**Patrol and survey quadcopter with a gimbal camera**

**Who it is for**
- Integrators who supply patrol, survey and search teams. They add their own software and sell the aircraft under their own service.
- Their crews lose time to battery changes. They want one long flight, with heat and detail seen together.

**What it must do**
- Hover 90 minutes without the gimbal, on 180 W at 22.8 V.
- Weigh 2,741 g with battery (1,166 g) and gimbal (375 g).
- Carry 1.13 kg of payload, gimbal included. Full thrust at least 1.5 times take-off weight.
- Show a thermal and a 10x zoom picture at once, steady at full zoom.
- Aim the camera 130° to each side, 50° up and 120° down, and level it through 40° of roll each way.
- Keep the camera 20 mm off flat ground at every angle.

**What it must fit**
- The crews' battery: 165 x 65 x 55 mm, 12 Ah, XT60 plug.
- A transport case of 600 x 600 x 340 mm inside, ready to fly apart from unfolding and fitting the battery.

**Use**
- Outdoors in dry weather, in air up to 40 °C.
- Battery and gimbal changed in the field with hex keys only.
- A hand switch on the aircraft cuts every drive without software.

**Business**
- 500 a year.
- Selling price about €9,500; tooling for all made pieces below €120,000.

**Maker**
- A medium-sized equipment builder with machining, sheet metal, printing, painting and electronics assembly, and regular suppliers for castings, forgings, mouldings, rubber, extrusions and stock tube. Nobody on the list lays up carbon.

# The design

**Ninety minutes sets the rotors**

The battery holds 22.8 V × 12 Ah = 274 Wh, so 90 minutes allows 182 W. Without the gimbal the target mass is 2,366 g, or 23.2 N. Four 432 mm propellers need 93 W of ideal induced power for that. Four of 381 mm need 13% more, since power goes with 1/diameter. I take 432 mm on a 680 mm diagonal, which leaves 481 − 432 = 49 mm between discs.

Rated thrust is 17.2 N a motor, 68.8 N in all. That is the load case for the arms.

**Main choices**

| Question | Chosen | Alternative | Why it loses |
|---|---|---|---|
| Fit the case | Fixed arms, folding blades | Folding arms | The pods span 543 mm, so four arm joints would add mass and play for nothing |
| Body | One hollow rotomoulded skin | Two injection-moulded halves | Two large tools, and a seam along every arm |
| Arm stiffness | Carbon tubes inside | Nylon skin alone | About 7 mm of bend at full thrust |
| Gimbal drive | Direct motors | Geared motors | Backlash shows at 10x zoom |

The tooling limit decides the body: a rotomould works without injection pressure.

**Holding four motors in one plane**

The skin alone has a second moment of about 14,000 mm⁴. With nylon at 1,000 MPa it bends 17.2 × 258³ / (3 × 1,000 × 14,000) = 7 mm. So each arm gets two bought carbon tubes, 18 x 16.1 and 16 x 15 mm, bonded over a 22 mm lap. Two shorter tubes also pass the hatch, which one long tube would not. The thinner one carries 17.2 N × 145 mm at the lap's end, or 27 MPa: stiffness rules, not strength.

The tubes end in an eye on each motor cup. At the body they are bonded in extruded roots, screwed to an aluminium cross under the battery. The cross passes the moment from arm to arm, so the nylon belly doesn't have to. Brass sleeves take the screws' clamp past the plastic.

**Blades that fold, and stay on**

A nylon blade weighs about 10.3 g, centred about 95 mm from the rotor axis. At 5,500 rpm (576 rad/s) it pulls 0.0103 × 0.095 × 576² = 325 N. A steel bush, 5 mm across, takes this: 325 / (5 × 3.3) = 20 MPa on the blade root. That leaves out the peak at the hole's edge, thrust, fatigue and creep: they must be worked out, and blades spun above top speed, before release. The pivot screw clamps plate, bush and hub solid, while a wave spring sets the folding friction separately.

The bought 4008 motors turn 330 rpm/V. A rotor takes about 13.5 A at top speed, against 40 A for its speed controller; four take 54 A. The gimbal's peak adds 4.4 × 12 / 22.8 = 2.3 A and the boards a little: about 57 A on a 60 A battery plug, too close for an estimate. The speed controllers need a current limit, set by the plug's measured heat.

**A camera that looks past straight down**

The three axes use the same type of motor: a 31 mm stator, a 38 mm bell and a hollow shaft in two 6 x 10 x 3 bearings. It gives 0.08 N·m continuously. What turns with the yaw axis is estimated at 464 g, or 4.6 N, so that torque holds it up to 17 mm off an axis. Seen from the front, the camera sits 7.5 mm to the left to balance the pitch motor, and 19 mm ahead of the yaw axis to balance the roll motor. A 12 N spring preloads each bearing pair, more than the hanging weight.

The roll axis lies 105 mm below the belly. With 45° of roll the case's corner reaches (55.5 + 44.1) × 0.707 = 70 mm lower. Legs that put the belly 202.5 mm up therefore leave 27 mm.

Six hollow silicone dampers carry the gimbal. I expect it to bounce at about 14 Hz, a quarter of the 55 Hz of hover.

**Power, leads and the stop**

The tail's rocker shuts three MOSFETs in the battery's return, with no software between. The battery is plugged in with them off, so without a spark, and they then switch on slowly. Power and signal leads run along the spars, with slack to lower each pod's floor. Gimbal leads pass through the 4 mm shaft bores and covered channels, so they twist on the axes instead of swinging outside.

**How the pieces are made at 500 a year**

| Pieces | Material | Process and what it asks |
|---|---|---|
| Shell | PA6 | Rotomoulded, 1.5 mm wall; openings routed |
| Cover | ASA | Injection moulded, drafted screw wells |
| Floor frame, motor cups, pod floors, leg sockets, blades | PA6-GF30 | Moulded; thin ribs and draft |
| Camera halves | PC-ABS | Injection moulded, split at the pitch axis |
| Spar cross, spar roots | 6061-T6 | Laser-cut plate; sawn extrusion |
| Deck, hub and damper plates, arm covers, camera frame | 5052-H32 | Laser-cut sheet, bent where needed |
| Propeller hubs | 7075-T6 | Milled |
| Yaw arm, fork, idler arm | 6061-T6 | Milled, with lead channels open to one side |
| Yaw housing and cap, stator hubs, bells, idler seat, lens hood | 6061-T6 | Turned |
| Hollow shafts, idler pin | 303 stainless | Turned |
| Leg tubes; feet; dampers | 7075-T6; EPDM; silicone | Sawn; compression moulded |
| Gasket, battery pad, bumpers | Foam | Die-cut |
| Circuit boards | FR4 | Reflowed |

Motors, speed controllers, camera modules, radio, receiver, bearings and carbon tubes are bought.

**Building through the hatch**

The floor frame goes in slanted with the cross on it. Boards follow, then the motor cups and spars, bonded in a jig that holds the four motor seats in one plane. Pod floors close the pods from below. The deck goes over the flight controller; the gimbal, propellers, battery and cover come last. In the field, four screws free the cover, and its receiver lead has slack to lay it aside. The gimbal unplugs through the belly, and four screws release its mount.

**Check against the brief**

The bare arms and the hand switch's rod named here aren't in the model below yet; they, the sums and tests still open, and the buyer's answer on mass and flight time hold up its release.

- **90 minutes on 180 W: missed.** I estimate 230 W and 70 minutes without the gimbal, and 50 minutes with it. The nylon skin with its spars is heavy. The arms must shed their skin and stand as bare spars, which then take twist and knocks alone; both are to be tested. A shell for each pod and a new way for the leads have to be worked out. Power goes with mass to the power of 1.5, so 0.12 kg off 2.7 kg brings only about 215 W and 75 minutes.
- **2,741 g: missed.** The estimate is about 3.1 kg. Bare arms save only about 0.12 kg, and the gimbal's turning part alone weighs 464 g: would the buyer take 3.0 kg and 75 minutes?
- **Payload and thrust: thrust met; the soft dampers' hold on the full 1.13 kg is to be tested.** At most 3.1 + 1.13 − 0.375 = 3.9 kg, or 38 N; 68.8 / 38 = 1.8. If the dampers tore, the load would fall, so two loops of 0.7 mm steel cord tie the damper plates together. Even a jerk of 50 times the 11 N load puts only 550 / (4 × 0.2) = 690 MPa on their four strands, less than half of what such wire takes. Crimps and bends over the plates' edges weaken it: these edges must be rounded, and the catch drop-tested. The full load stretches the dampers by about 3 mm, and the cords' 5 mm of slack leaves them free to.
- **Two pictures at once: met**, with a 640 x 512 thermal core and a 10x zoom block.
- **Steady at full zoom: to be tested.** The arms should ring near 35 Hz, which the rotors cross at 2,100 rpm on the way to hover.
- **Camera angles: met.** 150° each side, 60° up, 135° down, 45° of roll, where 130°, 50°, 120° and 40° are asked. Rolled to its stop and pitched up, the case clears the yaw hub by only about 1.5 mm. Turned back and up, the camera sees mostly belly.
- **Ground clearance: met**, 27 mm against 20 mm; the dampers' sag takes under 3 mm.
- **Battery: met.** The deck takes it between two 3 mm foam bumpers, with 165 + 2 × 3 = 171 mm between its tabs, and 11 mm stay free under the receiver.
- **Case: met**, 543 x 543 x 303 mm with blades folded, in 600 x 600 x 340 mm. The hand switch's new rod must fold into the room that is left.
- **Dry use to 40 °C: to be tested.** If full thrust and the gimbal's peak were both held, the gimbal's converter could overheat. Both last moments only. I therefore take a converter that shuts itself off when hot, at the cost of the picture. The gimbal has narrow gaps and shielded bearings, and no seals.
- **Hex keys only: met.** The cover takes a 2.5 mm key and the gimbal's mount a 2 mm one; straps and plugs open by hand.
- **Hand switch: missed.** It cuts every drive, but is unsafe to reach. It lies below the plane of the rear blades, so disarming by radio comes first. If the radio fails, a hand must pass turning blades: the switch must move to a fold-out rod that ends behind their discs, guarded against knocks in flight. The discs end 240 + 216 = 456 mm behind the middle and the tail 125 mm, so the rod must be longer than 331 mm; its hinge, catch, guard and lead have to be worked out.
- **Price and tooling: not costed.** The rotomoulded skin, laser-cut sheet and one shared gimbal motor serve them. Quotes for all tools must still be summed against €120,000, and parts and labour against €9,500.
- **500 a year:** the processes suit it.

design.py (build123d, millimetres) builds the pieces and their assembly, and ends with product, the parts list, where each made piece names the folder of its shop programs. Its other words: bodies: what moves as one, the first standing still; joins: how the copies of a body hold; joints: a tree, each at 0 in the pose drawn; cables: drawn only; order: each copy with the way it comes from, and how far; show: about six seconds of the product at work; yearly: how many are made in a year; spec: the ratings, loads, sizes and flows of such a product; drives: what moves each axis; tools: tool points with their payload; balances: it walks, flies, swims or balances. Part 1 of 4:

FILE: design.py
"""Long-endurance quadcopter with folding 17 inch propellers and a three-axis, two-sensor gimbal. The nose points to -y."""

import functools
import itertools
import math

from build123d import *


M3_CLEAR, M2_CLEAR = 3.4, 2.2
M3_SINK, M2_SINK = 6.7, 4.5  # ISO 10642 heads
M2_CORE, M2_THREAD, M2_DRILLED = 1.6, 5, 6.2  # blind M2 holes
M3_INSERT, M25_INSERT, M5_INSERT = 4, 3.5, 6  # holes for heat-set inserts
SMALL_PILOT, LARGE_PILOT = 1.8, 2.4  # for 2.2 and 2.9 thread-forming screws
DRAFT = 1
SHUT_OFF, INSIDE_R = 4, 0.75  # the lean of edges where mould halves meet, and the round in a moulding's inside corners

# Shell. Heights count from the belly.
REACH = 680 / 2
ARM_ANGLES = (225, 315, 45, 135)
BELLY = 202.5  # above the floor
WALL = 1.5
SEAM = 64
ARM_Z, ARM_H, ARM_SIDE, ARM_R = 30.5, 31, 8, 4
ARM_W, ARM_FLAT, ARM_ROOT = 28, 10, 60
BODY_BLEND, POD_BLEND = 8, 5
BODY_CURVE = [(71, 0), (86.5, 0.5), (85.5, 9), (93.5, 36.5), (86.5, 54.5), (78.5, SEAM)]  # control points of the flank: half width, height
BODY_STRETCH = 36  # half length less half width
LIP = 1  # flanges of motor cup and pod floor
POD_TOP, POD_EDGE = 55.3, 2
POD_ROWS = [(27.2, LIP), (30.3, 16.5), (31.2, ARM_Z), (30.3, 43), (27.9, POD_TOP)]  # radius, height
POD_MOUTH, POD_THROAT, POD_FLANGE = 49, 46, 52  # top and bottom openings
PAD_W, PAD_FRONT = 58, -112
PAD_REAR = -85
VENTS, VENT_W, VENT_PITCH, VENT_L, VENT_Y = 9, 1.5, 3.2, 14, -98
TAIL_Y, TAIL_PAD, TAIL_Z = 125, (42, 26), 31  # a flat for the power switch and the lamp
SWITCH_X, LAMP_X, LAMP_HOLE = -6, 13, 6
AERIALS, AERIAL_D = [(-22, -101), (-20, 99)], 5  # upright in the nose and the tail, from belly to rim
HATCH, HATCH_R = (104, 186), 36  # the opening under the cover
SPAR_NOTCHES, SPAR_NOTCH_R = (103, 94), 13  # the spars go in here, and the driver at the boards' screws
PLUG_BAY = (64, 40)  # its reach to the right and its length: room for two fingers at the battery plug
COVER_SCREWS = [(x, y) for x in (-60, 60) for y in (-26, 26)]
RIVET_NUT_HOLE, RIVET_NUT_HEAD = 5, 0.8  # M3 blind rivet nut
ROOT_SCREW_R = (64, 78)  # two at each spar
LIMITER = (4.5, 3.1)  # metal sleeves take the screws' clamp past the nylon
SLEEVE_HOLE = LIMITER[0] + 0.1  # those in the belly are bonded
BELLY_WASHER = (7, 3.2, 0.5)  # ISO 7089; under each belly screw's head, it keeps the tip off the carbon spar
GIMBAL_Y = -60
RAIL_X = 26
MOUNT_HOLES = [(x, y) for x in (-RAIL_X, RAIL_X) for y in (-18, 18)]  # about the yaw axis
MOUNT_SCREWS = [(x, GIMBAL_Y + y) for x, y in MOUNT_HOLES]
LEAD_X, OUTLET, OUTLET_WINDOW = 18.8, (49, -24), (12, 14)  # the gimbal's lead leaves its cap, and is plugged in from below through the belly

# The power switch is a round rocker
SWITCH_HOLE = 20  # hole in the panel
SWITCH_BEZEL = 23  # bezel's diameter
SWITCH_LIP = 2  # bezel's height above the panel
SWITCH_PANEL_MIN = 0.8  # thinnest panel
SWITCH_PANEL_MAX = 2.5  # thickest panel
SWITCH_DEPTH = 14  # body behind the panel's front, without terminals
SWITCH_BALL = 16.6  # rocker's diameter
SWITCH_TIP = 10  # rocker's tilt to either side
SWITCH_TABS = [(0, -5.5), (0, 0), (0, 5.5)]  # terminals' places
SWITCH_TAB = 4.8  # terminals' width
SWITCH_TAB_T = 0.8  # terminals' thickness
SWITCH_TAB_L = 8  # terminals' length

# Cover
GASKET, GASKET_W, GASKET_GAP = 1.5, 5, 1  # foam, squeezed by a third
COVER_WALL = 1.5
COVER_CURVE = [(77.9, SEAM + GASKET_GAP), (69, 78), (52, 93), (29, 100.5), (3, 100.7)]  # control points of the crown: half width, height
COVER_STRETCH = 1 + BODY_STRETCH / BODY_CURVE[-1][0]
SCOOP, SCOOP_R = [(44.5, 102), (51, 78.5), (80, 71)], 3.5
SMILE, SMILE_W, STAR, STAR_R, RELIEF = [(-21, -96), (0, -104.5), (21, -96)], 2.4, (32.7, -69), 4, 0.8
WELL, WELL_D, WELL_FLOOR, TONGUE, TONGUE_PLAY = 6.2, 9, 1.6, (12, 1), 0.4
STACK = 30.5  # the usual square of flight stack holes
STACK_HOLES = [(x * STACK / 2, y * STACK / 2) for x in (-1, 1) for y in (-1, 1)]
RECEIVER_Z, RECEIVER_T = 89.5, 1.2

SPAR_Z, BOND = 29.4, 0.2  # their axis; the play of a bonded seat
INNER_SPAR, OUTER_SPAR, SPAR_LAP = (18, 16.1, 135), (16, 15, 155), 22  # outside, bore, length; each passes the hatch, and they are bonded one in the other
SPAR_START, SPAR_ROOT_L, SPAR_ROOT_WALL = 60, 22, 1.3
CROSS_W, CROSS_H, CROSS_BLEND = 6, 12, 6  # the cross carries the arms' moments through under the battery
OUTER_START = SPAR_START + INNER_SPAR[2] - SPAR_LAP

FRAME_T, FRAME_BAR, FRAME_PAD, RIB, RIB_H = 1.5, 8, 20, 1.1, 4
CROSS_Z = WALL + FRAME_T
ROOT_FOOT = SPAR_Z - CROSS_Z - CROSS_H
BAY_X, BAY_Z = 55, 9  # power board right, air unit left
BAY_HOLES = [(x, side * y) for x, y in ((-14, 25), (4, 40)) for side in (-1, 1)]  # x points outboard
BAY_SIZE, BAY_CORNERS, POWER_BOARD_T, AIR_FLANGE = (38, 88), (16, 6), 1.6, 1.6  # the corners clear the cross and the flank
FAN, FAN_BORE = (25, 25, 7), 23  # it stands close over its vents
STACK_Y, STACK_Z, FLIGHT_BOARD, THIN_BOARD, GROMMET_HOLE, GROMMET_LIP = 48, 7, 42, 1, 4, 1.2
BUZZER_AT = (-13, 6)  # under the flight controller
# Place, count and length of the belly's slots: the air unit's fan draws through the nose and blows out under itself, and the buzzer has its own
BELLY_VENTS = [(0, VENT_Y, VENTS, VENT_L), (-BAY_X, 0, 7, 17), (BUZZER_AT[0], STACK_Y + BUZZER_AT[1], 3, 8)]
XT60_AT, XT60_PITCH, XT60_HOLE, XT60_H = (-3, 0), 7.2, 4.5, 23.5  # XT60 battery socket on the power board, and the height of its plug
XT30_X, XT30_Y, XT30_PITCH, XT30_HOLE, XT30_H = 12, (-4, -12, 12, 4), 5, 2.7, 16  # XT30 sockets of the four arms, and the height of their plugs
POWER_PORTS = {"flight": 9, "switch": -0.5, "radio": -10.5}  # small sockets along the power board's inner edge
MOTOR_PORT_X, SIDE_PORT_Y = 8.4, 5  # JST SH sockets on the flight controller: speed controllers at the front and rear, the others at the sides
DECK_Z, DECK_T, DECK_BEND, DECK_TAB = 16.6, 1.5, 1.5, (40, 14)  # stiff enough to be tumbled
DECK_SCREWS = [(x, y) for x in (-37.5, 37.5) for y in (-63, 68)]
BATTERY, BATTERY_Y, BATTERY_R, BATTERY_PAD = (65, 165, 55), 4, 4, 1.5
BUMPER = (38, 12, 3)  # foam on each tab takes packs 3 mm longer or shorter
BATTERY_Z = DECK_Z + DECK_T + BATTERY_PAD
STRAP_Y, STRAP_W, STRAP_T = (-40, 45), 20, 1

# Pods and legs
MOTOR_Z, MOTOR_H, MOTOR_D, SPOKES = 40.1, 23, 44.5, 8
MOTOR_PCD, PROP_PITCH, MOTOR_SHAFT = 25, 12, 4  # 4008 outrunner: four M3 below, two M3 and a pilot above
CUP_WALL, CUP_FLOOR, POST_R, POST_D, POST_Z = 1.1, 2.5, 18.5, 5.6, 4.2
MOTOR_TURN, POST_ANGLE, EYE_WALL = 45, 55, 1.3  # screws and posts leave room for the eye that takes the spar's end
AIR_SLOT_R, AIR_SLOTS = 19.4, ((0, 30), (90, 12), (270, 12))  # way and half angle
POD_FLOOR_T, POD_SCREW_Z, ESC_Z = 2.2, 2.6, 7.2
ESC = (35, 17, 1.2)
SOCKET_D, SOCKET_TIP, SOCKET_L, SOCKET_COLLAR = 35, 14.3, 46.5, 4.5
FLUTES, FLUTE_R, FLUTE_DEPTH, FLUTE_TOP, FLUTE_END = 5, 5, 1.8, 7, 43
SOCKET_TURNS = (32, 14, 44, 18)  # where each leg comes tight
SOCKET_WALL, SOCKET_CORE, LEG_GRIP = 1.5, 36.5, 25
LEG_D, FOOT_D, FOOT_NECK, FOOT_H, FOOT_DOME = 10, 18.7, 14, 20.3, 4.2
LEG_WALL, FOOT_SOLE, FOOT_WASHER = 0.5, 6, 1  # the washer keeps the tube from cutting through the sole
LEG_L = BELLY - SOCKET_L + LEG_GRIP - FOOT_SOLE - FOOT_WASHER

# Propellers
PROP_D, PIVOT, PROP_TURNS, FOLD_RANGE = 432, 17, (-43, 43, -43, 43), (-150, 141)
HUB_W, HUB_T, HUB_BOSS, HUB_STEP, HUB_WAIST = 12, 2.4, 0.8, 11.5, 16
PTFE, ROOT_T, ROOT_L, ROOT_W, HUB_PLATE_T = 0.5, 3.3, 16, 15, 1.5
# The pivot screw clamps plate, steel bush and hub solid; round the bush, a wave spring presses the blade between its washers
PIVOT_HOLE, BUSH, BUSH_PLAY, BLADE_WASHER = 3.1, (5, 3.05, 5), 0.15, (10, 5.2)
WAVE_WASHER = BUSH[2] - ROOT_T - 2 * PTFE
# The blades are thicker and a little broader than carbon ones, so that nylon keeps its pitch under thrust
BLADE_ROWS = [(12, -6, 12, 0, 2, 2.2), (25, -8, 21, 0.2, 8, 2.6), (42, -11, 31.5, 0.6, 10.5, 2.6), (58, -11.5, 32, 0.8, 10.5, 2.4), (80, -11.5, 31, 0.8, 9.6, 2.1),
              (105, -11, 29, 0.8, 8.6, 1.8), (130, -10, 26, 0.8, 7.7, 1.5), (155, -8.5, 22, 0.8, 7, 1.3), (177, -7, 17, 0.7, 6.4, 1.1), (191, -5, 12, 0.6, 6, 1),
              (PROP_D / 2 - PIVOT, -3, 5, 0.4, 6, 1)]  # from the pivot, leading edge, chord, its height, pitch angle, thickness
CAMBER, TRAILING_EDGE = 0.05, 0.6  # a rotor lifts 7 N at 3,300 rpm and 17 N at 5,050 rpm

# Gimbal. Heights count from the roll and pitch axes; fork and camera have their origin where these cross, the rest on the yaw axis.
GIMBAL_Z = 97.5  # above the floor
HEAD_AHEAD = 19  # the camera stands ahead of the yaw axis, and so balances the roll motor
YAW_RANGE, ROLL_RANGE, PITCH_RANGE = (-150, 150), (-45, 45), (-60, 135)
DAMPERS, DAMPER_R, DAMPER_D, DAMPER_NECK, DAMPER_GAP = 6, 44.5, 15.4, 7, 9.2
DAMPER_WALL, DAMPER_BORE = 2.2, 4.2  # hollow, so that the gimbal bounces at a quarter of the rotors' speed
CORD_D, CORD_SLACK = 0.7, 5  # steel loops catch the gimbal if the dampers tear
CORDS = [(0, side * (DAMPER_R - 13) * math.sqrt(0.75)) for side in (-1, 1)]  # each between two neighbouring lightening holes
PLATE_T, PLATE_EAR, LOWER_PLATE_Z, MOUNT_SPACER = 1.2, 18, 90.4, 3
UPPER_PLATE_Z = LOWER_PLATE_Z + PLATE_T + DAMPER_GAP
YAW_D, YAW_TOP, YAW_SEAM, YAW_BOTTOM, YAW_GAP = 48, 96.9, 81, 68.5, 0.4
YAW_FACE, YAW_ROOM, CAP_T, CAP_SCREW_R, CAP_BOSS = 85.1, 37, 1, 21.2, 5.2
YAW_ARM_W, SLOPE, SLOPE_Y, KNEE_R = 22, 32, 20, 5.2
YAW_ARM_T, YAW_COVER_T, YAW_COVER_R, YAW_COVER_Y, CHANNEL_WALL = 10.5, 1, 6, 23, 1.4
ROLL_D, ROLL_SCREW_R = 46, 19.8
BRIDGE_Y, BRIDGE_T, BRIDGE_FLOOR, FORK_H, FORK_R, FORK_CHANNEL, REBATE = 49, 7.6, 1.5, 18, 4, 15.4, 0.8
PITCH_FACE, IDLER_FACE, FORK_T, FORK_COVER_T = 46, -56.7, 8, 1.5
GROOVE, ISLAND, COVER_SCREW_R, SIDE_ISLAND, REAR_ISLAND, ARM_ISLAND, SLOPE_ISLAND, LAP_SCREW_Z = 5.2, 5, 15.8, 35, 35, 38, 20, 5.5
YAW_PIN, PIN, PIN_PLAY, SLOT_PLAY, STOP_DEPTH, PITCH_STOP_DEPTH = 2, 3, 0.03, 0.5, 2, 2.6  # stop pins, set in retaining compound, and their slots
YAW_STOP_R, ROLL_STOP_R, PITCH_STOP_R, EAR_ANGLE, ROLL_REBATE = 21.7, 20.9, 8.5, 40, (21.6, 5, 1.8)  # the rebate's radius, width and depth
YAW_PIN_HOLE, PIN_HOLE, YAW_SLOT, PITCH_SLOT = YAW_PIN + PIN_PLAY, PIN + PIN_PLAY, YAW_PIN + SLOT_PLAY, PIN + SLOT_PLAY

# One gimbal motor serves all three axes. Its z runs from the housing's face to the bell's
BELL_D, BELL_GAP, BELL_H, BELL_PLATE, BELL_SCREW_R, SPIGOT, SPIGOT_L = 38, 0.5, 11, 2.6, 12, 10, 1.2
HOUSING_WALL, HUB_BORE, HUB_FLANGE_D, HUB_FLANGE, HUB_SCREW_R, STATOR_SCREW_R, PHASE_R, PHASE_HOLE = 2.5, 15, 25.4, 1.5, 10.3, 9.9, 14.6, 2.6
STATOR_D, STATOR_BORE, STATOR_Z, STATOR_H, RING_D, RING_Z, RING_H = 31, 12.5, 1.8, 5, 36, 1.3, 6
SHAFT_D, SHAFT_BORE, BEARING_D, BEARING_W, COLLAR_D, FRONT_BEARING = 6, 4, 10, 3, 7.1, 4.1  # MR106 bearings
BEARING_SEAT, JOURNAL = BEARING_D + 0.02, SHAFT_D - 0.02  # these thin rings slide on and are set in retaining compound
NYLON, AXIS_BOARD_D, AXIS_BOARD_BORE, SHAFT_END, ENCODER_MAGNET = 0.3, 32, 13, -7.3, (12, 2)
PHASE_PADS, LINK_PADS = (207, 215, 223), (14.4, 64)  # on the axis board: angles of the phase pads; radius and angle of the onward lead
NOTCH_R, NOTCH_D = 16.8, 8  # three in the axis board's rim
PRELOAD_SPRING = (8, 6.1, 0.5)  # between circlip and rear bearing: it takes the play out of the pair, and keeps the clip off the hub
HUB_BACK = -HOUSING_WALL - HUB_FLANGE
CLIP_FACE = HUB_BACK - PRELOAD_SPRING[2]
TUBE_END = FRONT_BEARING + BEARING_W
BELL_FLOOR = BELL_H - BELL_PLATE
BRIDGE_BACK = BRIDGE_Y + BRIDGE_T
ROLL_FACE = BRIDGE_BACK + BELL_H - HEAD_AHEAD
YAW_SEAT = YAW_FACE - BELL_H

# Camera
CAMERA_X, CAMERA_W, CAMERA_H, CAMERA_R, CAMERA_EDGE = -7.5, 96, 53.8, 9, 2.2
CAMERA_FRONT, CAMERA_REAR, CAMERA_WALL, CAMERA_DRAFT = 35, 31, 1.4, 0.5
THERMAL_X, ZOOM_X, WINDOW_D, LENS_D = -31.5, 14.5, 37, 28
WINDOW_T, HOOD_L, HOOD_LAND = 1.5, 6, 1.5
CASE_SCREWS = [(x, y) for x in (-43, 28) for y in (-22.7, 22.7)]
WEB_SCREWS = [(x, y) for x in (-42, 25) for y in (-12, 12)]
MODULE_SCREWS = [(x + side, 0) for x in (THERMAL_X, ZOOM_X) for side in (-7, 7)]
CAMERA_BOARD, CAMERA_BOARD_X, CAMERA_SPACER = (54, 30), -8.5, 3
CAMERA_BOARD_HOLES = [(x, y) for x in (-23, 23) for y in (-11.5, 11.5)]
BUS_PORT_X, VIDEO_PORT_X, MODULE_PORT_X = -14.6, -15, 3.4  # small sockets on the camera board's upper and lower edges and on its front
RECORDER, RECORDER_AT, RECORDER_FEET = (6, 34, 42), (-9, -3), 29  # the video processor stands between the two cameras
CARD_SLOT = (1.8, 13)  # for its memory card, in the case's underside
BRACKET_T, BRACKET_H, WEB_Y, CASE_FLOOR, SKIM = 2, 36, 19, 2, 0.4  # the frame's legs are faced parallel after bending
SEAT_X, SEAT_D, SEAT_T, SEAT_PILOT, SEAT_SCREW_R, IDLER_FIT = -55.5, 32, 4, 13, 12.8, 8
BRACKET_LEFT, BRACKET_RIGHT = SEAT_X + SEAT_T, PITCH_FACE - BELL_H

UP = (Align.CENTER, Align.CENTER, Align.MIN)
DOWN = (Align.CENTER, Align.CENTER, Align.MAX)
OUT = (Align.MIN, Align.CENTER)


def polar(radius, angle):
    return radius * math.cos(math.radians(angle)), radius * math.sin(math.radians(angle))


HUB_SCREWS = [polar(HUB_SCREW_R, a) for a in (0, 120, 240)]
STATOR_SCREWS = [polar(STATOR_SCREW_R, a) for a in (60, 180, 300)]
BELL_SCREWS = [polar(BELL_SCREW_R, a) for a in (45, 135, 225, 315)]
CAP_SCREWS = [polar(CAP_SCREW_R, a) for a in (45, 135, 225, 315)]
POSTS = [polar(POST_R, way + side * POST_ANGLE) for way in (0, 180) for side in (-1, 1)]
MOTOR_SCREWS = [polar(MOTOR_PCD / 2, a) for a in (0, 90, 180, 270)]
CUP_SCREWS = [polar(MOTOR_PCD / 2, MOTOR_TURN + a) for a in (0, 90, 180, 270)]
BELLY_SCREWS = [polar(r, a) for a in ARM_ANGLES for r in ROOT_SCREW_R]
RECORDER_SCREWS = [(CAMERA_BOARD_X, side * RECORDER_FEET / 2) for side in (-1, 1)]
PHASE_AT = polar(PHASE_R, 120)
ROLL_COVER_SCREWS = [polar(ROLL_SCREW_R, a) for a in (-75, 75)]

# Each gimbal motor's place; z points from the housing to the bell.
YAW_MOTOR = Plane((0, 0, YAW_FACE), x_dir=(-1, 0, 0), z_dir=(0, 0, -1))
ROLL_MOTOR = Plane((0, ROLL_FACE, 0), x_dir=(0, 0, -1), z_dir=(0, -1, 0))
PITCH_MOTOR = Plane((PITCH_FACE, 0, 0), x_dir=(0, -1, 0), z_dir=(-1, 0, 0))
# Outer faces of the arms, with x running along the channel and z pointing out.
ARM_BACK = Plane((0, ROLL_FACE + YAW_ARM_T, 0), x_dir=(0, 0, 1), z_dir=(0, 1, 0))
FORK_SIDE = Plane((PITCH_FACE + FORK_T, 0, 0), x_dir=(0, 1, 0), z_dir=(1, 0, 0))
IDLER_SIDE = Plane((IDLER_FACE - FORK_T, 0, 0), x_dir=(0, 1, 0), z_dir=(-1, 0, 0))
FORK_BACK = Plane((0, BRIDGE_BACK, 0), x_dir=(1, 0, 0), z_dir=(0, 1, 0))


def slope_z(y, above=0):
    """Height of the yaw arm's sloping underside at y, or of a face so far above it."""
    return YAW_BOTTOM - (y - SLOPE_Y) * math.tan(math.radians(SLOPE)) + above / math.cos(math.radians(SLOPE))


SHOULDER_Z = slope_z(ROLL_FACE + YAW_ARM_T, YAW_ARM_T)
ARM_TOP = Plane((0, ROLL_FACE + YAW_ARM_T, SHOULDER_Z), x_dir=(0, *polar(1, 180 - SLOPE)), z_dir=(0, *polar(1, 90 - SLOPE)))
SLOPE_L = (ROLL_FACE + YAW_ARM_T - YAW_COVER_Y) / math.cos(math.radians(SLOPE))

# Half sections of the turned pieces: diameter, z and, where there is one, the chamfer
STATOR_HUB = [(HUB_FLANGE_D, HUB_BACK, 0.2), (HUB_FLANGE_D, -HOUSING_WALL), (HUB_BORE - 0.03, -HOUSING_WALL), (HUB_BORE - 0.03, STATOR_Z, 0.3), (STATOR_BORE - 0.04, STATOR_Z),
              (STATOR_BORE - 0.04, TUBE_END, 0.3), (BEARING_SEAT, TUBE_END, 0.3), (BEARING_SEAT, FRONT_BEARING), (BEARING_D - 1, FRONT_BEARING), (BEARING_D - 1, HUB_BACK + BEARING_W),
              (BEARING_SEAT, HUB_BACK + BEARING_W), (BEARING_SEAT, HUB_BACK, 0.3)]
BELL = [(BELL_D, BELL_GAP, 0.2), (BELL_D, BELL_H, 0.3), (SPIGOT, BELL_H), (SPIGOT, BELL_FLOOR, 0.3), (RING_D - 3, BELL_FLOOR), (RING_D - 3, RING_Z + RING_H),
        (RING_D + 0.04, RING_Z + RING_H), (RING_D + 0.04, BELL_GAP, 0.3)]
CLIP_GROOVE, CLIP_SLOT, CLIP_T = 5.7, 0.8, 0.7  # DIN 471, 6 mm
HOLLOW_SHAFT = [(SHAFT_D - 0.06, SHAFT_END, 0.3), (SHAFT_D - 0.06, CLIP_FACE - CLIP_T), (CLIP_GROOVE, CLIP_FACE - CLIP_T), (CLIP_GROOVE, CLIP_FACE - CLIP_T + CLIP_SLOT), (JOURNAL, CLIP_FACE - CLIP_T + CLIP_SLOT),
                (JOURNAL, TUBE_END), (COLLAR_D, TUBE_END), (COLLAR_D, TUBE_END + 0.4), (SPIGOT + 1.8, TUBE_END + 0.4), (SPIGOT + 1.8, BELL_FLOOR), (SPIGOT + 0.04, BELL_FLOOR),
                (SPIGOT + 0.04, BELL_H - 0.2), (SPIGOT - 0.04, BELL_H), (SPIGOT - 0.04, BELL_H + SPIGOT_L, 0.3), (SHAFT_BORE, BELL_H + SPIGOT_L, 0.3), (SHAFT_BORE, SHAFT_END, 0.3)]
HOUSING_TOP, HOUSING_RIM = YAW_FACE - LOWER_PLATE_Z, YAW_FACE - YAW_SEAM
YAW_HOUSING = [(YAW_D, HOUSING_TOP), (YAW_D, HOUSING_RIM), (BELL_D + 1, HOUSING_RIM), (BELL_D + 1, 0), (HUB_BORE, 0), (HUB_BORE, -HOUSING_WALL, 0.3), (YAW_ROOM, -HOUSING_WALL),
               (YAW_ROOM, HOUSING_TOP)]
CAP_H = YAW_TOP - LOWER_PLATE_Z - PLATE_T
YAW_CAP = [(YAW_D, 0), (YAW_D, CAP_H, 0.3), (0, CAP_H), (0, CAP_H - CAP_T), (YAW_ROOM, CAP_H - CAP_T), (YAW_ROOM, 0)]
IDLER_SEAT = [(SEAT_D, 0, 0.2), (SEAT_D, SEAT_T), (SEAT_PILOT - 0.04, SEAT_T), (SEAT_PILOT - 0.04, SEAT_T + BRACKET_T, 0.3), (BEARING_D - 1, SEAT_T + BRACKET_T, 0.3),
              (BEARING_D - 1, BEARING_W), (BEARING_SEAT, BEARING_W), (BEARING_SEAT, 0, 0.3)]
IDLER_GAP = SEAT_X - IDLER_FACE  # the idler's bearing finds its own place on the pin, which takes up the tolerance of fork and frame
IDLER_PIN = [(IDLER_FIT + 1.8, -HOUSING_WALL - 0.8, 0.2), (IDLER_FIT + 1.8, -HOUSING_WALL), (IDLER_FIT + 0.04, -HOUSING_WALL), (IDLER_FIT + 0.04, 0, 0.2), (JOURNAL, 0),
             (JOURNAL, IDLER_GAP + BEARING_W + 0.5, 0.3), (SHAFT_BORE, IDLER_GAP + BEARING_W + 0.5, 0.3), (SHAFT_BORE, -HOUSING_WALL - 0.8, 0.3)]
LENS_HOOD = [(WINDOW_D, 0, INSIDE_R), (WINDOW_D, HOOD_L), (WINDOW_D - 1, HOOD_L), (LENS_D + 0.6, HOOD_LAND), (LENS_D + 0.6, 0, 0.3)]


def half_section(corners):
    """(radius, z) round a turned piece, with its chamfers cut."""
    spots = [Vector(c[0] / 2, c[1]) for c in corners]
    points = []
    for k, (spot, corner) in enumerate(zip(spots, corners)):
        neighbours = spots[k - 1], spots[(k + 1) % len(spots)]
        points += [spot + (other - spot).normalized() * corner[2] for other in neighbours] if len(corner) > 2 else [spot]
    return [(p.X, p.Y) for p in points]


def turned(corners):
    with BuildPart() as piece:
        with BuildSketch(Plane.XZ):
            Polygon(*half_section(corners), align=None)
        revolve(axis=Axis.Z)
    return piece.part


def ring(outside, bore, height):
    return turned([(outside, 0), (outside, height), (bore, height), (bore, 0)])


def drafted(diameter, length, angle=DRAFT):
    """The diameter that a drafted boss has grown to after length."""
    return diameter + 2 * length * math.tan(math.radians(angle))


def blind_m2():
    """Cutter for a tapped M2 hole that runs down from z = 0."""
    return turned([(2, 0), (2, -M2_THREAD), (M2_CORE, -M2_THREAD), (M2_CORE, -M2_DRILLED), (0, -M2_DRILLED - 0.5), (0, 0)])


def sunk(clear, head, depth):
    """Cutter for a countersunk hole that runs down from z = 0."""
    return turned([(head, 0), (clear, (clear - head) / 2), (clear, -depth), (0, -depth), (0, 0)])


# ---------------------------------------------------------------- airframe


def inward(rows, inset):
    """The corners of a profile, moved inward by inset."""
    points = [Vector(r) for r in rows]
    ways = [(b - a).normalized().rotate(Axis.Z, 90) for a, b in itertools.pairwise(points)]
    return [p + (u + v) * inset / (1 + u.dot(v)) for p, u, v in zip(points, [ways[0], *ways], [*ways, ways[-1]])]


def oval_body(rows):
    """A smooth solid of elliptic plan; rows are the control points of its flank: half width, half length, height."""
    quarter = Face.make_bezier_surface([[(w, 0, z), (w, l, z), (0, l, z)] for w, l, z in rows], [[1, math.sqrt(0.5), 1]] * len(rows))
    flanks = [quarter, quarter.mirror(Plane.YZ)]
    flanks += [flank.mirror(Plane.XZ) for flank in flanks]
    ends = [Face(Wire([e for flank in flanks for e in flank.edges() if abs(e.center().Z - z) < 1e-6])) for _, _, z in (rows[0], rows[-1])]
    return Solid(Shell(flanks + ends)).fix()


def limb(inset):
    """One arm along x with its pod, inset from the outside."""
    rows = [(p.X, p.Y) for p in inward(POD_ROWS, inset)]
    rows[0], rows[-1] = (rows[0][0] + 0.3 * inset, LIP + inset), (rows[-1][0] + 0.3 * inset, POD_TOP - inset)
    with BuildPart() as pod:
        with BuildSketch(Plane.XZ) as barrel:
            with BuildLine():
                Spline(*rows)
                Polyline(rows[-1], (0, rows[-1][1]), (0, rows[0][1]), rows[0])
            make_face()
            fillet(barrel.vertices().sort_by(Axis.X)[2:], POD_EDGE - inset)
        revolve(axis=Axis.Z)
    with BuildPart() as arm:
        with BuildSketch(Plane.YZ.offset(ARM_ROOT)) as section:
            right = [(ARM_FLAT / 2, -ARM_H / 2), (ARM_W / 2, -ARM_SIDE / 2), (ARM_W / 2, ARM_SIDE / 2), (ARM_FLAT / 2, ARM_H / 2)]
            with Locations((0, ARM_Z)):
                Polygon(*right, *[(-y, -z) for y, z in right], align=None)
            if inset:
                offset(amount=-inset, kind=Kind.INTERSECTION)
            fillet(section.vertices(), ARM_R - inset)
        extrude(amount=REACH - ARM_ROOT, dir=(1, 0, 0))
        with Locations((REACH, 0)):
            add(pod.part)
        fillet(arm.edges(Select.NEW), POD_BLEND + inset)
    return arm.part


@functools.cache
def hull(inset):
    """Body, nose and tail pads, arms and pods as one blended solid, inset from the outside."""
    body = oval_body([(p.X, p.X + BODY_STRETCH, min(max(p.Y, inset), SEAM - inset)) for p in inward(BODY_CURVE, inset)])
    arm = limb(inset)
    with BuildPart() as whole:
        add(body)
        with PolarLocations(0, len(ARM_ANGLES), min(ARM_ANGLES)):
            add(arm)
        fillet(whole.edges(Select.NEW), BODY_BLEND + inset)
        with BuildSketch(Plane.XY.offset(inset)):
            with Locations((0, (PAD_FRONT + PAD_REAR) / 2)):
                RectangleRounded(PAD_W - 2 * inset, PAD_REAR - PAD_FRONT - 2 * inset, 3.5 - inset)
        extrude(amount=16, taper=-2)
        with BuildSketch(Plane.XZ.offset(inset - TAIL_Y)):
            with Locations((0, TAIL_Z)):
                RectangleRounded(TAIL_PAD[0] - 2 * inset, TAIL_PAD[1] - 2 * inset, 10 - inset)
        extrude(amount=14, taper=-5)
    return whole.part


def hatch_outline():
    with BuildSketch() as hatch:
        RectangleRounded(*HATCH, HATCH_R)
        with GridLocations(*SPAR_NOTCHES, 2, 2):
            Circle(SPAR_NOTCH_R)
        RectangleRounded(*PLUG_BAY, 6, align=OUT)
        fillet([v for v in hatch.vertices() if 0 < abs(v.Y) < SPAR_NOTCHES[1] / 2 + SPAR_NOTCH_R + 0.1 and HATCH[0] / 2 - 1 < abs(v.X) < HATCH[0] / 2 + 0.01], 3)
    return hatch.sketch


SWITCH_AT, LAMP_AT = [Location((x, TAIL_Y, TAIL_Z), (-90, 0, 0)) for x in (SWITCH_X, LAMP_X)]


def make_shell():
    outside, room, hatch = hull(0), hull(WALL), hatch_outline()
    pods = [polar(REACH, a) for a in ARM_ANGLES]
    with BuildPart() as shell:
        add(outside)
        add(room, mode=Mode.SUBTRACT)
        with BuildSketch(Plane.XY.offset(SEAM + 1)):
            add(hatch)
            with Locations(*COVER_SCREWS):
                Circle(RIVET_NUT_HOLE / 2)
            with Locations(*AERIALS):
                Circle((AERIAL_D + BOND) / 2)
        with BuildSketch(Plane.XY.offset(POD_TOP + 1)):
            with Locations(*pods):
                Circle(POD_MOUTH / 2)
        with BuildSketch(Plane.XY.offset(LIP + WALL + 1)):
            with Locations(*pods):
                Circle(POD_THROAT / 2)
            with Locations(*MOUNT_SCREWS):
                Circle(M3_CLEAR / 2)
            with Locations(*BELLY_SCREWS):
                Circle(SLEEVE_HOLE / 2)
            with Locations(*AERIALS):
                Circle((AERIAL_D + BOND) / 2)
            with Locations(OUTLET):
                RectangleRounded(*OUTLET_WINDOW, 1.6)
            for x, y, count, length in BELLY_VENTS:
                with Locations((x, y)), GridLocations(VENT_PITCH, 0, count, 1):
                    SlotOverall(length, VENT_W, rotation=90)
        extrude(amount=-4, mode=Mode.SUBTRACT)
        for place, hole in ((SWITCH_AT, SWITCH_HOLE), (LAMP_AT, LAMP_HOLE)):
            with Locations(place):
                Cylinder(hole / 2, 2 * WALL, align=DOWN, mode=Mode.SUBTRACT)
    return shell.part


def make_spar_cross():
    with BuildPart() as cross:
        with BuildSketch() as plan:
            with PolarLocations(0, 2, angular_range=180):
                RectangleRounded(2 * (SPAR_START + SPAR_ROOT_L), CROSS_W, 2)
            fillet([v for v in plan.vertices() if math.hypot(v.X, v.Y) < CROSS_W], CROSS_BLEND)
            for radius in ROOT_SCREW_R:
                with PolarLocations(radius, len(ARM_ANGLES)):
                    Circle(LIMITER[1] / 2, mode=Mode.SUBTRACT)
        extrude(amount=CROSS_H)
    return cross.part


def spar_root_section():
    bore = (INNER_SPAR[0] + BOND) / 2
    with BuildSketch() as section:
        Circle(bore + SPAR_ROOT_WALL)
        Rectangle(CROSS_W + 0.5, ROOT_FOOT, align=(Align.CENTER, Align.MAX))
        fillet([v for v in section.vertices() if -ROOT_FOOT + 0.1 < v.Y < -1], 2)
        Circle(bore, mode=Mode.SUBTRACT)
    return section.sketch


def make_spar_root():
    """A slice of extrusion along x; the spar is bonded in its eye, and its foot is screwed on to the cross."""
    section = spar_root_section()
    with BuildPart() as root:
        extrude(Plane.YZ * section, SPAR_ROOT_L)
        with Locations(*[(r - SPAR_START, 0, 0) for r in ROOT_SCREW_R]):  # tapped M3
            Cylinder(1.5, ROOT_FOOT, align=DOWN, mode=Mode.SUBTRACT)
    return root.part


@functools.cache
def dome(inset):
    """The cover's crown, solid and without its scoops, inset from the outside."""
    return oval_body([(p.X, (p.X + inset) * COVER_STRETCH - inset, p.Y) for p in inward(COVER_CURVE, inset)])


def scooped_dome(inset, ridge=0):
    """With ridge, the edges of the scoops are rounded so much."""
    crown = dome(inset)
    with BuildPart() as solid:
        add(crown)
        with BuildSketch(Plane.XZ) as scoop:
            Polygon(*SCOOP, (SCOOP[-1][0], SCOOP[0][1]), align=None)
            fillet(scoop.vertices().sort_by(Axis.X)[1], SCOOP_R)
            if inset:
                offset(amount=inset)
            mirror(about=Plane.YZ)
        extrude(amount=COVER_CURVE[0][0] * COVER_STRETCH, both=True, mode=Mode.SUBTRACT)
        if ridge:
            fillet(solid.edges(Select.NEW), ridge)
    return solid.part


def cover_relief():
    """Cutter for the smile and the two stars."""
    crown = dome(0)
    with BuildPart() as marks:
        with BuildSketch(Plane.XY.offset(SEAM + 3)):
            SlotArc(Edge.make_three_point_arc(*SMILE), SMILE_W)
            with Locations(STAR, (-STAR[0], STAR[1])):
                Polygon(*[polar(STAR_R / (1 + k % 2), 90 + 36 * k) for k in range(10)], align=None)
        extrude(amount=30, dir=(0, 0, 1))
        with Locations((0, 0, -RELIEF)):
            add(crown, mode=Mode.SUBTRACT)
    return marks.part


def make_cover():
    outside, room, within, relief = scooped_dome(0), scooped_dome(COVER_WALL, 2 * INSIDE_R), scooped_dome(COVER_WALL / 2), cover_relief()
    seat, inset = SEAM + RIVET_NUT_HEAD, TONGUE[1] / 2 + TONGUE_PLAY
    with BuildPart() as fittings:  # screw wells, receiver bosses and four locating tongues
        with Locations(*[(x, y, RECEIVER_Z) for x, y in STACK_HOLES]):
            Cone(2.2, drafted(4.4, 12) / 2, 12, align=UP)
            Cone(SMALL_PILOT / 2 + 0.04, drafted(SMALL_PILOT, -8, 0.6) / 2 + 0.04, 8, align=UP, mode=Mode.SUBTRACT)
        with Locations(*[(x, y, seat) for x, y in COVER_SCREWS]):
            Cone(WELL_D / 2, drafted(WELL_D, 20) / 2, 20, align=UP)
        with BuildSketch(Plane.XY.offset(SEAM + GASKET_GAP)) as tongues:
            with GridLocations(0, HATCH[1] - 2 * inset, 1, 2):
                Rectangle(*TONGUE)
            with Locations((inset - HATCH[0] / 2, 0), (PLUG_BAY[0] - inset, 0)):  # the wrong way round, the right one lands on the rim
                Rectangle(*TONGUE, rotation=90)
        extrude(amount=24, taper=-0.5)
        add(within, mode=Mode.INTERSECT)
        extrude(tongues.sketch, -GASKET_GAP - WALL - 1, taper=0.5)
    with BuildPart() as cover:
        add(outside)
        add(room, mode=Mode.SUBTRACT)
        add(relief, mode=Mode.SUBTRACT)
        add(fittings.part)
        with Locations(*[(x, y, seat) for x, y in COVER_SCREWS]):
            Cylinder(M3_CLEAR / 2, WELL_FLOOR, align=UP, mode=Mode.SUBTRACT)
        with Locations(*[(x, y, seat + WELL_FLOOR) for x, y in COVER_SCREWS]):
            Cone(WELL / 2, drafted(WELL, 20) / 2, 20, align=UP, mode=Mode.SUBTRACT)
    return cover.part


def make_cover_gasket():
    half_w = COVER_CURVE[0][0]
    with BuildPart() as gasket:
        with BuildSketch():
            Ellipse(half_w, half_w * COVER_STRETCH)
            Ellipse(half_w - GASKET_W, half_w * COVER_STRETCH - GASKET_W, mode=Mode.SUBTRACT)
        extrude(amount=GASKET)
    return gasket.part


def make_floor_frame():
    front, rear, (inner, outer) = MOUNT_SCREWS[0][1], DECK_SCREWS[-1][1], [(BAY_X + x, y) for x, y in BAY_HOLES[1::2]]
    stack, corners = [(x, STACK_Y + y) for x, y in STACK_HOLES], [(sx, sy) for sx in (-1, 1) for sy in (-1, 1)]
    bars = [((x, front), (x, rear)) for x in (-RAIL_X, RAIL_X)] + [((-RAIL_X, y), (RAIL_X, y)) for y in (front, STACK_Y - STACK / 2, STACK_Y + STACK / 2)]
    bars += [((math.copysign(RAIL_X, x), y), (x, y)) for x, y in DECK_SCREWS] + [((sx * RAIL_X, sy * inner[1]), (sx * inner[0], sy * inner[1])) for sx, sy in corners]
    seat = [polar(r, 45) for r in ROOT_SCREW_R]
    flats = [((sx * a[0], sy * a[1]), (sx * b[0], sy * b[1])) for sx, sy in corners for a, b in (((RAIL_X, RAIL_X), seat[1]), (seat[0], outer))]
    flats += [((sx * seat[1][0], sy * seat[1][1]), post) for (sx, sy), post in zip(corners, DECK_SCREWS)]
    bays = [(sx * x, sy * y) for sx, sy in corners for x, y in (inner, outer)]
    bosses = [(MOUNT_SCREWS, 7, M3_INSERT, 7), (DECK_SCREWS, 7, M3_INSERT, DECK_Z), (stack, 4.6, SMALL_PILOT, STACK_Z), (bays, 4.4, SMALL_PILOT, BAY_Z)]
    with BuildPart() as frame:
        with BuildSketch():
            for a, b in bars + flats:
                SlotCenterPoint(((a[0] + b[0]) / 2, (a[1] + b[1]) / 2), b, FRAME_BAR)
            with GridLocations(2 * RAIL_X, 2 * RAIL_X, 2, 2):  # pads spread the cross's load where the ribs are broken
                Circle(FRAME_PAD / 2)
            with Locations(*BELLY_SCREWS):
                Circle(SLEEVE_HOLE / 2, mode=Mode.SUBTRACT)
        extrude(amount=FRAME_T)
        for a, b in bars:
            with BuildSketch(Plane((*a, 0), x_dir=(b[1] - a[1], a[0] - b[0], 0), z_dir=(a[0] - b[0], a[1] - b[1], 0))):
                Trapezoid(drafted(RIB, RIB_H), RIB_H, 90 - DRAFT, align=(Align.CENTER, Align.MIN))
            extrude(amount=-math.dist(a, b))
        with BuildSketch(Plane.XY.offset(FRAME_T)), GridLocations(2 * RAIL_X, 2 * RAIL_X, 2, 2):  # the ribs give way to the cross
            Rectangle(CROSS_W + 5, CROSS_W + 5)
        extrude(amount=RIB_H, taper=-DRAFT, mode=Mode.SUBTRACT)
        for places, outside, bore, top in bosses:
            with Locations(*places):
                Cone(drafted(outside, top - WALL) / 2, outside / 2, top - WALL, align=UP)
                Cone(drafted(bore, WALL - top, 0.6) / 2, bore / 2, top - WALL, align=UP, mode=Mode.SUBTRACT)
                with Locations((0, 0, top - WALL)):
                    Cylinder(bore / 2, 4.5, align=DOWN, mode=Mode.SUBTRACT)
    return frame.part


DECK_L = BATTERY[1] + 2 * BUMPER[2]
DECK_WINDOWS = [(0, y) for y in (-60, -20, 20, 60)]
DECK_WINDOW = (42, 31, 6)


def deck_plan():
    """The flat of the deck between its two bends."""
    with BuildSketch() as plan:
        RectangleRounded(BATTERY[0], DECK_L - 2 * DECK_BEND, 6)
        for x, y in DECK_SCREWS:  # ears, clear of the battery
            SlotCenterPoint((x / 2, y - BATTERY_Y), (x, y - BATTERY_Y), 10)
        with Locations(*DECK_WINDOWS):
            RectangleRounded(*DECK_WINDOW, mode=Mode.SUBTRACT)
        with Locations(*[(x, y - BATTERY_Y) for x, y in DECK_SCREWS]):
            Circle(M3_CLEAR / 2, mode=Mode.SUBTRACT)
    return plan.sketch


def make_deck():
    plan, width, height = deck_plan(), *DECK_TAB
    with BuildPart() as deck:
        extrude(plan, DECK_T)
        with BuildSketch(Plane.YZ) as tabs:
            RectangleRounded(DECK_L + 2 * DECK_T, 4 * height, DECK_BEND + DECK_T, align=(Align.CENTER, Align.MIN))
            with Locations((0, DECK_T)):
                RectangleRounded(DECK_L, 4 * height, DECK_BEND, align=(Align.CENTER, Align.MIN), mode=Mode.SUBTRACT)
            Rectangle(2 * DECK_L, 2 * height, mode=Mode.INTERSECT)
            Rectangle(DECK_L - 2 * DECK_BEND, 2 * height, mode=Mode.SUBTRACT)
        extrude(amount=width / 2, both=True)
    return deck.part


def make_battery_pad():
    with BuildPart() as pad:
        with BuildSketch():
            RectangleRounded(BATTERY[0] - 8, BATTERY[1] - 6, 4)
            with Locations(*DECK_WINDOWS):
                RectangleRounded(*DECK_WINDOW, mode=Mode.SUBTRACT)
        extrude(amount=BATTERY_PAD)
    return pad.part


def make_battery_bumper():
    with BuildPart() as bumper:
        with BuildSketch():
            RectangleRounded(*BUMPER[:2], 2)
        extrude(amount=BUMPER[2])
    return bumper.part


def bay_plate(thickness):
    """What fills a side bay: the power board, or the air unit's flange."""
    with BuildPart() as plate:
        with BuildSketch() as plan:
            Rectangle(*BAY_SIZE)
            chamfer(plan.vertices().group_by(Axis.X)[0], BAY_CORNERS[0])
            chamfer(plan.vertices().group_by(Axis.X)[-1], BAY_CORNERS[1])
            with Locations(*BAY_HOLES):
                Circle(1.2, mode=Mode.SUBTRACT)
        extrude(amount=thickness)
    return plate.part


def board_blank(size, radius, thickness, holes, hole):
    with BuildPart() as board:
        with BuildSketch():
            RectangleRounded(*size, radius)
            with Locations(*holes):
                Circle(hole / 2, mode=Mode.SUBTRACT)
        extrude(amount=thickness)
    return board.part


def make_power_board():
    blank = bay_plate(POWER_BOARD_T)
    with BuildPart() as board:
        add(blank)
        for places, pitch, hole in (([XT60_AT], XT60_PITCH, XT60_HOLE), ([(XT30_X, y) for y in XT30_Y], XT30_PITCH, XT30_HOLE)):
            with Locations(*places), GridLocations(pitch, 0, 2, 1):
                Cylinder(hole / 2, POWER_BOARD_T, align=UP, mode=Mode.SUBTRACT)
    return board.part


def make_flight_controller():
    return board_blank((FLIGHT_BOARD, FLIGHT_BOARD), 4, THIN_BOARD, STACK_HOLES, GROMMET_HOLE)


# ---------------------------------------------------------------- pods, legs and propellers

CUP_H, POST_L = POD_TOP - MOTOR_Z, MOTOR_Z - POST_Z
POST_STEP = 9 - POST_L  # where the pilot hole meets the cored part of a post
EYE_X, EYE_Z, EYE_BORE = OUTER_START + OUTER_SPAR[2] - REACH, SPAR_Z - MOTOR_Z, OUTER_SPAR[0] + BOND

def make_motor_cup():
    top = POD_MOUTH - 0.1
    foot = drafted(top, -(CUP_H - WALL + CUP_FLOOR))
    cup = turned([(foot, -CUP_FLOOR, 0.6), (top, CUP_H - WALL), (top, CUP_H), (POD_FLANGE - 0.5, CUP_H), (POD_FLANGE - 0.5, CUP_H + LIP), (top - 2 * CUP_WALL + 0.1, CUP_H + LIP),
                  (foot - 2 * CUP_WALL + 0.1, 0), (10, 0), (10, -CUP_FLOOR)])
    post = turned([(POST_D, -POST_L), (drafted(POST_D, POST_L, 0.5), -CUP_FLOOR), (0, -CUP_FLOOR), (0, -POST_L)])
    bore = turned([(LARGE_PILOT + 0.1, -POST_L), (LARGE_PILOT - 0.1, POST_STEP), (3.4, POST_STEP), (drafted(3.4, -POST_STEP, 0.6), 0), (0, 0), (0, -POST_L)])
    with BuildPart() as eye:  # the spar's end is bonded in it
        with BuildSketch(Plane.YZ.offset(EYE_X)):
            with Locations((0, EYE_Z)):
                Circle(EYE_BORE / 2 + EYE_WALL)
                Trapezoid(drafted(EYE_BORE + 2 * EYE_WALL, -EYE_Z), -EYE_Z, 90 - DRAFT, rotation=180, align=(Align.CENTER, Align.MAX))
        extrude(amount=-POD_MOUTH / 2)
        with Locations((0, 0, -CUP_FLOOR)):
            Cone(drafted(foot - 1.4, -POST_L) / 2, foot / 2 - 0.7, POST_L, align=DOWN, mode=Mode.INTERSECT)
        with BuildSketch(Plane.XY.offset(-CUP_FLOOR)):
            with Locations((EYE_X, 0)):
                Rectangle(POD_MOUTH, POD_MOUTH, align=OUT)
        extrude(amount=-POST_L, taper=-DRAFT, mode=Mode.SUBTRACT)
        with Locations(Location((EYE_X, 0, EYE_Z), (0, -90, 0))):
            Cone(EYE_BORE / 2, drafted(EYE_BORE, 13, 0.5) / 2, 13, align=UP, mode=Mode.SUBTRACT)
    with BuildPart() as piece:
        add(cup)
        add(eye.part)
        with Locations(*POSTS):
            add(post)
            add(bore, mode=Mode.SUBTRACT)
        with BuildSketch():
            with Locations(*CUP_SCREWS):
                Circle(LIMITER[0] / 2 - 0.02)
            for way, half in AIR_SLOTS:  # for cooling air and the phase leads
                SlotArc(Edge.make_circle(AIR_SLOT_R, start_angle=way - half, end_angle=way + half), 4.4)
        extrude(amount=-CUP_FLOOR, mode=Mode.SUBTRACT)
    return piece.part


def make_pod_floor():
    spigot, stud = POD_THROAT - 0.3, make_leg_stud()
    dish = turned([(POD_FLANGE, 0), (POD_FLANGE, LIP), (spigot, LIP), (spigot, LIP + WALL + 0.5, 0.3), (spigot - 2.6, LIP + WALL + 0.5), (spigot - 2.8, POD_FLOOR_T), (12.4, POD_FLOOR_T),
                   (drafted(12.4, POD_FLOOR_T - ESC_Z), ESC_Z), (0, ESC_Z), (0, 0)])
    with BuildPart() as floor:
        add(dish)
        with Locations(*[(x, y, LIP) for x, y in POSTS]):
            Cone(4.2, 4.1, POST_Z - LIP, align=UP)
        for y in (-6.8, 6.8):  # the speed controller lies on these ribs
            with BuildSketch(Plane.XY.offset(LIP)):
                with GridLocations(17, 0, 2, 1), Locations((0, y)):
                    Rectangle(7, 1.1)
            extrude(amount=ESC_Z - LIP, taper=DRAFT)
        with Locations((0, 0, POD_FLOOR_T)):  # the ISO 4017 M5 stud is moulded in
            add(stud, mode=Mode.SUBTRACT)
        with Locations(*POSTS):
            Cylinder(3, POD_SCREW_Z, align=UP, mode=Mode.SUBTRACT)
            Cylinder(3.1 / 2, POST_Z, align=UP, mode=Mode.SUBTRACT)
        with BuildSketch():
            for way, half in (*AIR_SLOTS, (180, AIR_SLOTS[0][1])):  # cooling air leaves here
                SlotArc(Edge.make_circle(AIR_SLOT_R, start_angle=way - half, end_angle=way + half), 2.8)
        extrude(amount=POST_Z, mode=Mode.SUBTRACT)
    return floor.part


def socket_radius(depth):
    return (SOCKET_D + (SOCKET_TIP - SOCKET_D) * (depth - SOCKET_COLLAR) / (SOCKET_L - SOCKET_COLLAR)) / 2


def flute(grow):
    """Round-ended cutter for one finger flute of the leg socket."""
    top = Vector(socket_radius(FLUTE_TOP) - FLUTE_DEPTH + FLUTE_R, 0, -FLUTE_TOP)
    end = Vector(socket_radius(FLUTE_END) + FLUTE_R, 0, -FLUTE_END - 1)
    with BuildPart() as cutter:
        with BuildSketch(Plane(top, x_dir=end - top, z_dir=(0, 1, 0))):
            with Locations((SOCKET_L / 2, 0)):
                SlotCenterToCenter(SOCKET_L, 2 * (FLUTE_R + grow))
            Rectangle(4 * SOCKET_L, SOCKET_D, align=(Align.CENTER, Align.MIN), mode=Mode.INTERSECT)
        revolve(axis=Axis(top, end - top))
    return cutter.part


def make_leg_socket():
    web = SOCKET_L - LEG_GRIP - SOCKET_WALL
    collar = drafted(SOCKET_D, SOCKET_COLLAR)
    cone = turned([(collar, 0), (SOCKET_D, -SOCKET_COLLAR), (SOCKET_TIP, -SOCKET_L, 0.4), (drafted(LEG_D + 0.05, LEG_GRIP, 0.5), -SOCKET_L, 0.4), (LEG_D + 0.05, LEG_GRIP - SOCKET_L), (0, LEG_GRIP - SOCKET_L),
                   (0, -web), (M5_INSERT - 0.6, -web), (M5_INSERT - 0.3, -8), (M5_INSERT, -8), (M5_INSERT, 0)])
    hollow = turned([(collar - 2 * SOCKET_WALL, 0), (SOCKET_D - 2 * SOCKET_WALL, -SOCKET_COLLAR), (2 * (socket_radius(SOCKET_CORE) - SOCKET_WALL), -SOCKET_CORE), (13, -SOCKET_CORE),
                     (12.6, -web), (10, -web + 2), (9.4, 0)])
    outer, inner = flute(0), flute(SOCKET_WALL - 0.2)
    with BuildPart() as core:  # cored out between five ribs
        add(hollow)
        with PolarLocations(0, FLUTES):
            add(inner, mode=Mode.SUBTRACT)
        for k in range(FLUTES):
            with BuildSketch(Plane.YZ.rotated((0, 0, 360 * k / FLUTES))):
                Polygon((-0.45, 0), (-0.8, -SOCKET_L), (0.8, -SOCKET_L), (0.45, 0), align=None)
            extrude(amount=SOCKET_D / 2, dir=(*polar(1, 360 * k / FLUTES), 0), mode=Mode.SUBTRACT)
    with BuildPart() as pocket:  # one of them, rounded where its ribs meet wall and hub
        add(core.solids().sort_by(Axis.X)[0])
        flanks = pocket.faces().filter_by(GeomType.PLANE) - pocket.faces().filter_by(Plane.XY)
        fillet(flanks.edges() - flanks.edges().filter_by(Plane.XY), INSIDE_R)
    with BuildPart() as socket:
        add(cone)
        with PolarLocations(0, FLUTES):
            add(pocket.part, mode=Mode.SUBTRACT)
            add(outer, mode=Mode.SUBTRACT)
    return socket.part


def make_leg_tube():
    return ring(LEG_D, LEG_D - 2 * LEG_WALL, LEG_L)


def make_foot():
    grip = LEG_D - 0.2
    with BuildPart() as foot:
        with BuildSketch(Plane.XZ) as half:
            with BuildLine():
                TangentArc((0, 0), (FOOT_D / 2 + 0.1, FOOT_DOME), tangent=(1, 0))
                Polyline((FOOT_D / 2 + 0.1, FOOT_DOME), (FOOT_NECK / 2, FOOT_H), (grip / 2, FOOT_H), (grip / 2, FOOT_SOLE), (0, FOOT_SOLE), (0, 0))
            make_face()
            fillet([v for v in half.vertices() if v.X > grip / 2 + 1 or v.Y > FOOT_H - 1], 0.6)
        revolve(axis=Axis.Z)
    return foot.part


def hub_outline():
    with BuildSketch() as outline:
        SlotCenterToCenter(2 * PIVOT, HUB_W)
        Circle(HUB_WAIST / 2)
        fillet([v for v in outline.vertices() if abs(v.X) < HUB_WAIST / 2 - 1], 6)
    return outline.sketch


def make_propeller_hub():
    outline, hole = hub_outline(), sunk(M3_CLEAR, M3_SINK, HUB_T)
    with BuildPart() as hub:
        extrude(outline, HUB_T)
        extrude(outline, -HUB_BOSS)
        Box(2 * HUB_STEP, 2 * HUB_WAIST, HUB_BOSS, align=DOWN, mode=Mode.SUBTRACT)
        Cylinder(MOTOR_SHAFT / 2, 4 * HUB_T, mode=Mode.SUBTRACT)
        with GridLocations(2 * PIVOT, 0, 2, 1):  # tapped M3
            Cylinder(1.5, 4 * HUB_T, mode=Mode.SUBTRACT)
        with Locations((0, 0, HUB_T)), GridLocations(PROP_PITCH, 0, 2, 1):
            add(hole, mode=Mode.SUBTRACT)
    return hub.part


def make_hub_plate():
    outline = hub_outline()
    with BuildPart() as plate:
        with BuildSketch():
            add(outline)
            SlotCenterToCenter(PROP_PITCH, 5, mode=Mode.SUBTRACT)  # the driver reaches the hub screws through it
            with GridLocations(2 * PIVOT, 0, 2, 1):
                Circle(PIVOT_HOLE / 2, mode=Mode.SUBTRACT)
        extrude(amount=HUB_PLATE_T)
    return plate.part


def aerofoil(x, leading, chord, height, pitch, thickness):
    points = []
    for k in range(6, 30):
        turn = k * math.pi / 12
        along, side = (1 - math.cos(turn)) / 2, math.sin(turn)
        middle = height + chord * (4 * CAMBER * along * (1 - along) - along * math.tan(math.radians(pitch)))
        depth = TRAILING_EDGE + (thickness - TRAILING_EDGE) * 2.6 * math.sqrt(along) * (1 - along)  # deepest at a third of the chord
        points.append(Vector(x, leading + chord * along, middle + depth / 2 * math.tanh(5 * side)))
    return Wire([Edge.make_spline(points, periodic=True, parameters=list(range(25)))])


@functools.cache
def make_blade_cw():
    wing = Solid.make_loft([aerofoil(*row) for row in BLADE_ROWS])
    with BuildPart() as blade:
        with BuildSketch():
            Circle(HUB_W / 2)
            Polygon((0, -HUB_W / 2), (ROOT_L, -ROOT_W / 2), (ROOT_L, ROOT_W / 2 + 1), (0, HUB_W / 2), align=None)
            Circle((BUSH[0] + BUSH_PLAY) / 2, mode=Mode.SUBTRACT)
        extrude(amount=ROOT_T / 2, both=True)
        add(wing)
    return blade.part


def make_blade_ccw():
    clockwise = make_blade_cw()
    with BuildPart() as blade:
        add(mirror(clockwise, Plane.XZ, mode=Mode.PRIVATE))
    return blade.part


# ---------------------------------------------------------------- gimbal


def yaw_room():
    """The room round the yaw board, between the bosses of the cap's screws."""
    with BuildSketch() as room:
        Circle(YAW_D / 2 - CHANNEL_WALL)
        with Locations(*CAP_SCREWS):
            Circle(CAP_BOSS / 2, mode=Mode.SUBTRACT)
        fillet([v for v in room.vertices() if min(math.dist((v.X, v.Y), b) for b in CAP_SCREWS) < CAP_BOSS and math.hypot(v.X, v.Y) > YAW_D / 2 - CHANNEL_WALL - 0.01], 2.6)
    return room.sketch


def damper_plate(outside, bore, holes, hole, notches=()):
    with BuildPart() as plate:
        with BuildSketch() as plan:
            Circle(outside / 2)
            with PolarLocations(DAMPER_R - 8, DAMPERS):
                SlotCenterToCenter(16, PLATE_EAR)
            fillet([v for v in plan.vertices() if abs(math.hypot(v.X, v.Y) - outside / 2) < 0.01 and abs(v.Y) > 1], 4)
            add(bore, mode=Mode.SUBTRACT)
            with PolarLocations(DAMPER_R, DAMPERS):
                Circle(DAMPER_NECK / 2, mode=Mode.SUBTRACT)
            with PolarLocations(DAMPER_R - 13, DAMPERS):  # lightening holes
                Circle(4.5, mode=Mode.SUBTRACT)
            with Locations(*holes):
                Circle(hole / 2, mode=Mode.SUBTRACT)
            for notch in notches:  # the key reaches the mount's screws here
                with Locations(notch):
                    Circle(3, mode=Mode.SUBTRACT)
        extrude(amount=PLATE_T)
    return plate.part


def make_upper_damper_plate():
    return damper_plate(74, Circle(YAW_D / 2), MOUNT_HOLES, M3_CLEAR)


def make_lower_damper_plate():
    return damper_plate(62, yaw_room(), CAP_SCREWS, M2_CLEAR, MOUNT_HOLES)


def make_damper():
    """Silicone of 30 Shore A: a hollow ball between two necks, a button above, and below a button with the tail that pulls it through the plate."""
    top, neck, rim = DAMPER_GAP + PLATE_T, DAMPER_NECK / 2, math.sqrt(DAMPER_D**2 - DAMPER_GAP**2) / 2
    tail = [(neck, 0), (neck, -PLATE_T), (4.8, -PLATE_T), (6.2, -2.4), (6.2, -3.7), (2.1, -5.4), (2.1, -7.2), (2.6, -7.8), (2.6, -8.5), (2.1, -9.1), (2.1, -11.3), (2.6, -11.9), (2.6, -15)]
    bore, inside = DAMPER_BORE / 2, DAMPER_D / 2 - DAMPER_WALL
    mouth = math.sqrt(inside**2 - (DAMPER_GAP / 2 - DAMPER_WALL) ** 2)
    with BuildPart() as damper:
        with BuildSketch(Plane.XZ):
            with BuildLine():
                ThreePointArc((rim, DAMPER_GAP), (DAMPER_D / 2, DAMPER_GAP / 2), (rim, 0))
                Polyline((rim, 0), *tail, (0, -15), (0, 0.5), (bore, 0.5), (mouth, DAMPER_WALL))
                ThreePointArc((mouth, DAMPER_WALL), (inside, DAMPER_GAP / 2), (mouth, DAMPER_GAP - DAMPER_WALL))
                Polyline((mouth, DAMPER_GAP - DAMPER_WALL), (bore, DAMPER_GAP - 0.5), (bore, top + 2), (5.2, top + 2), (6, top + 1.2), (6, top), (neck, top), (neck, DAMPER_GAP), (rim, DAMPER_GAP))
            make_face()
        revolve(axis=Axis.Z)
    return damper.part


def motor_seat():
    """Cutter for what every motor housing has in its wall: the hub's bore, three M2 for the hub and three for the board, and the way for the phase leads."""
    with BuildPart() as holes:
        with BuildSketch():
            Circle(HUB_BORE / 2)
            with Locations(*STATOR_SCREWS, *HUB_SCREWS):
                Circle(1)
            with Locations(PHASE_AT):
                Circle(PHASE_HOLE / 2)
        extrude(amount=-HOUSING_WALL)
        with Locations((0, 0, -HOUSING_WALL)):
            Cone(HUB_BORE / 2 + 0.3, HUB_BORE / 2, 0.3, align=UP)
    return holes.part


def stop_arc(radius, start, end):
    return Edge.make_circle(radius, start_angle=start, end_angle=end)


YAW_STOP = (YAW_STOP_R, 270 + YAW_RANGE[0], 270 + YAW_RANGE[1])
ROLL_STOP = (ROLL_REBATE[0], *ROLL_RANGE)
PITCH_STOP = (PITCH_STOP_R, 180 - PITCH_RANGE[1], 180 - PITCH_RANGE[0])
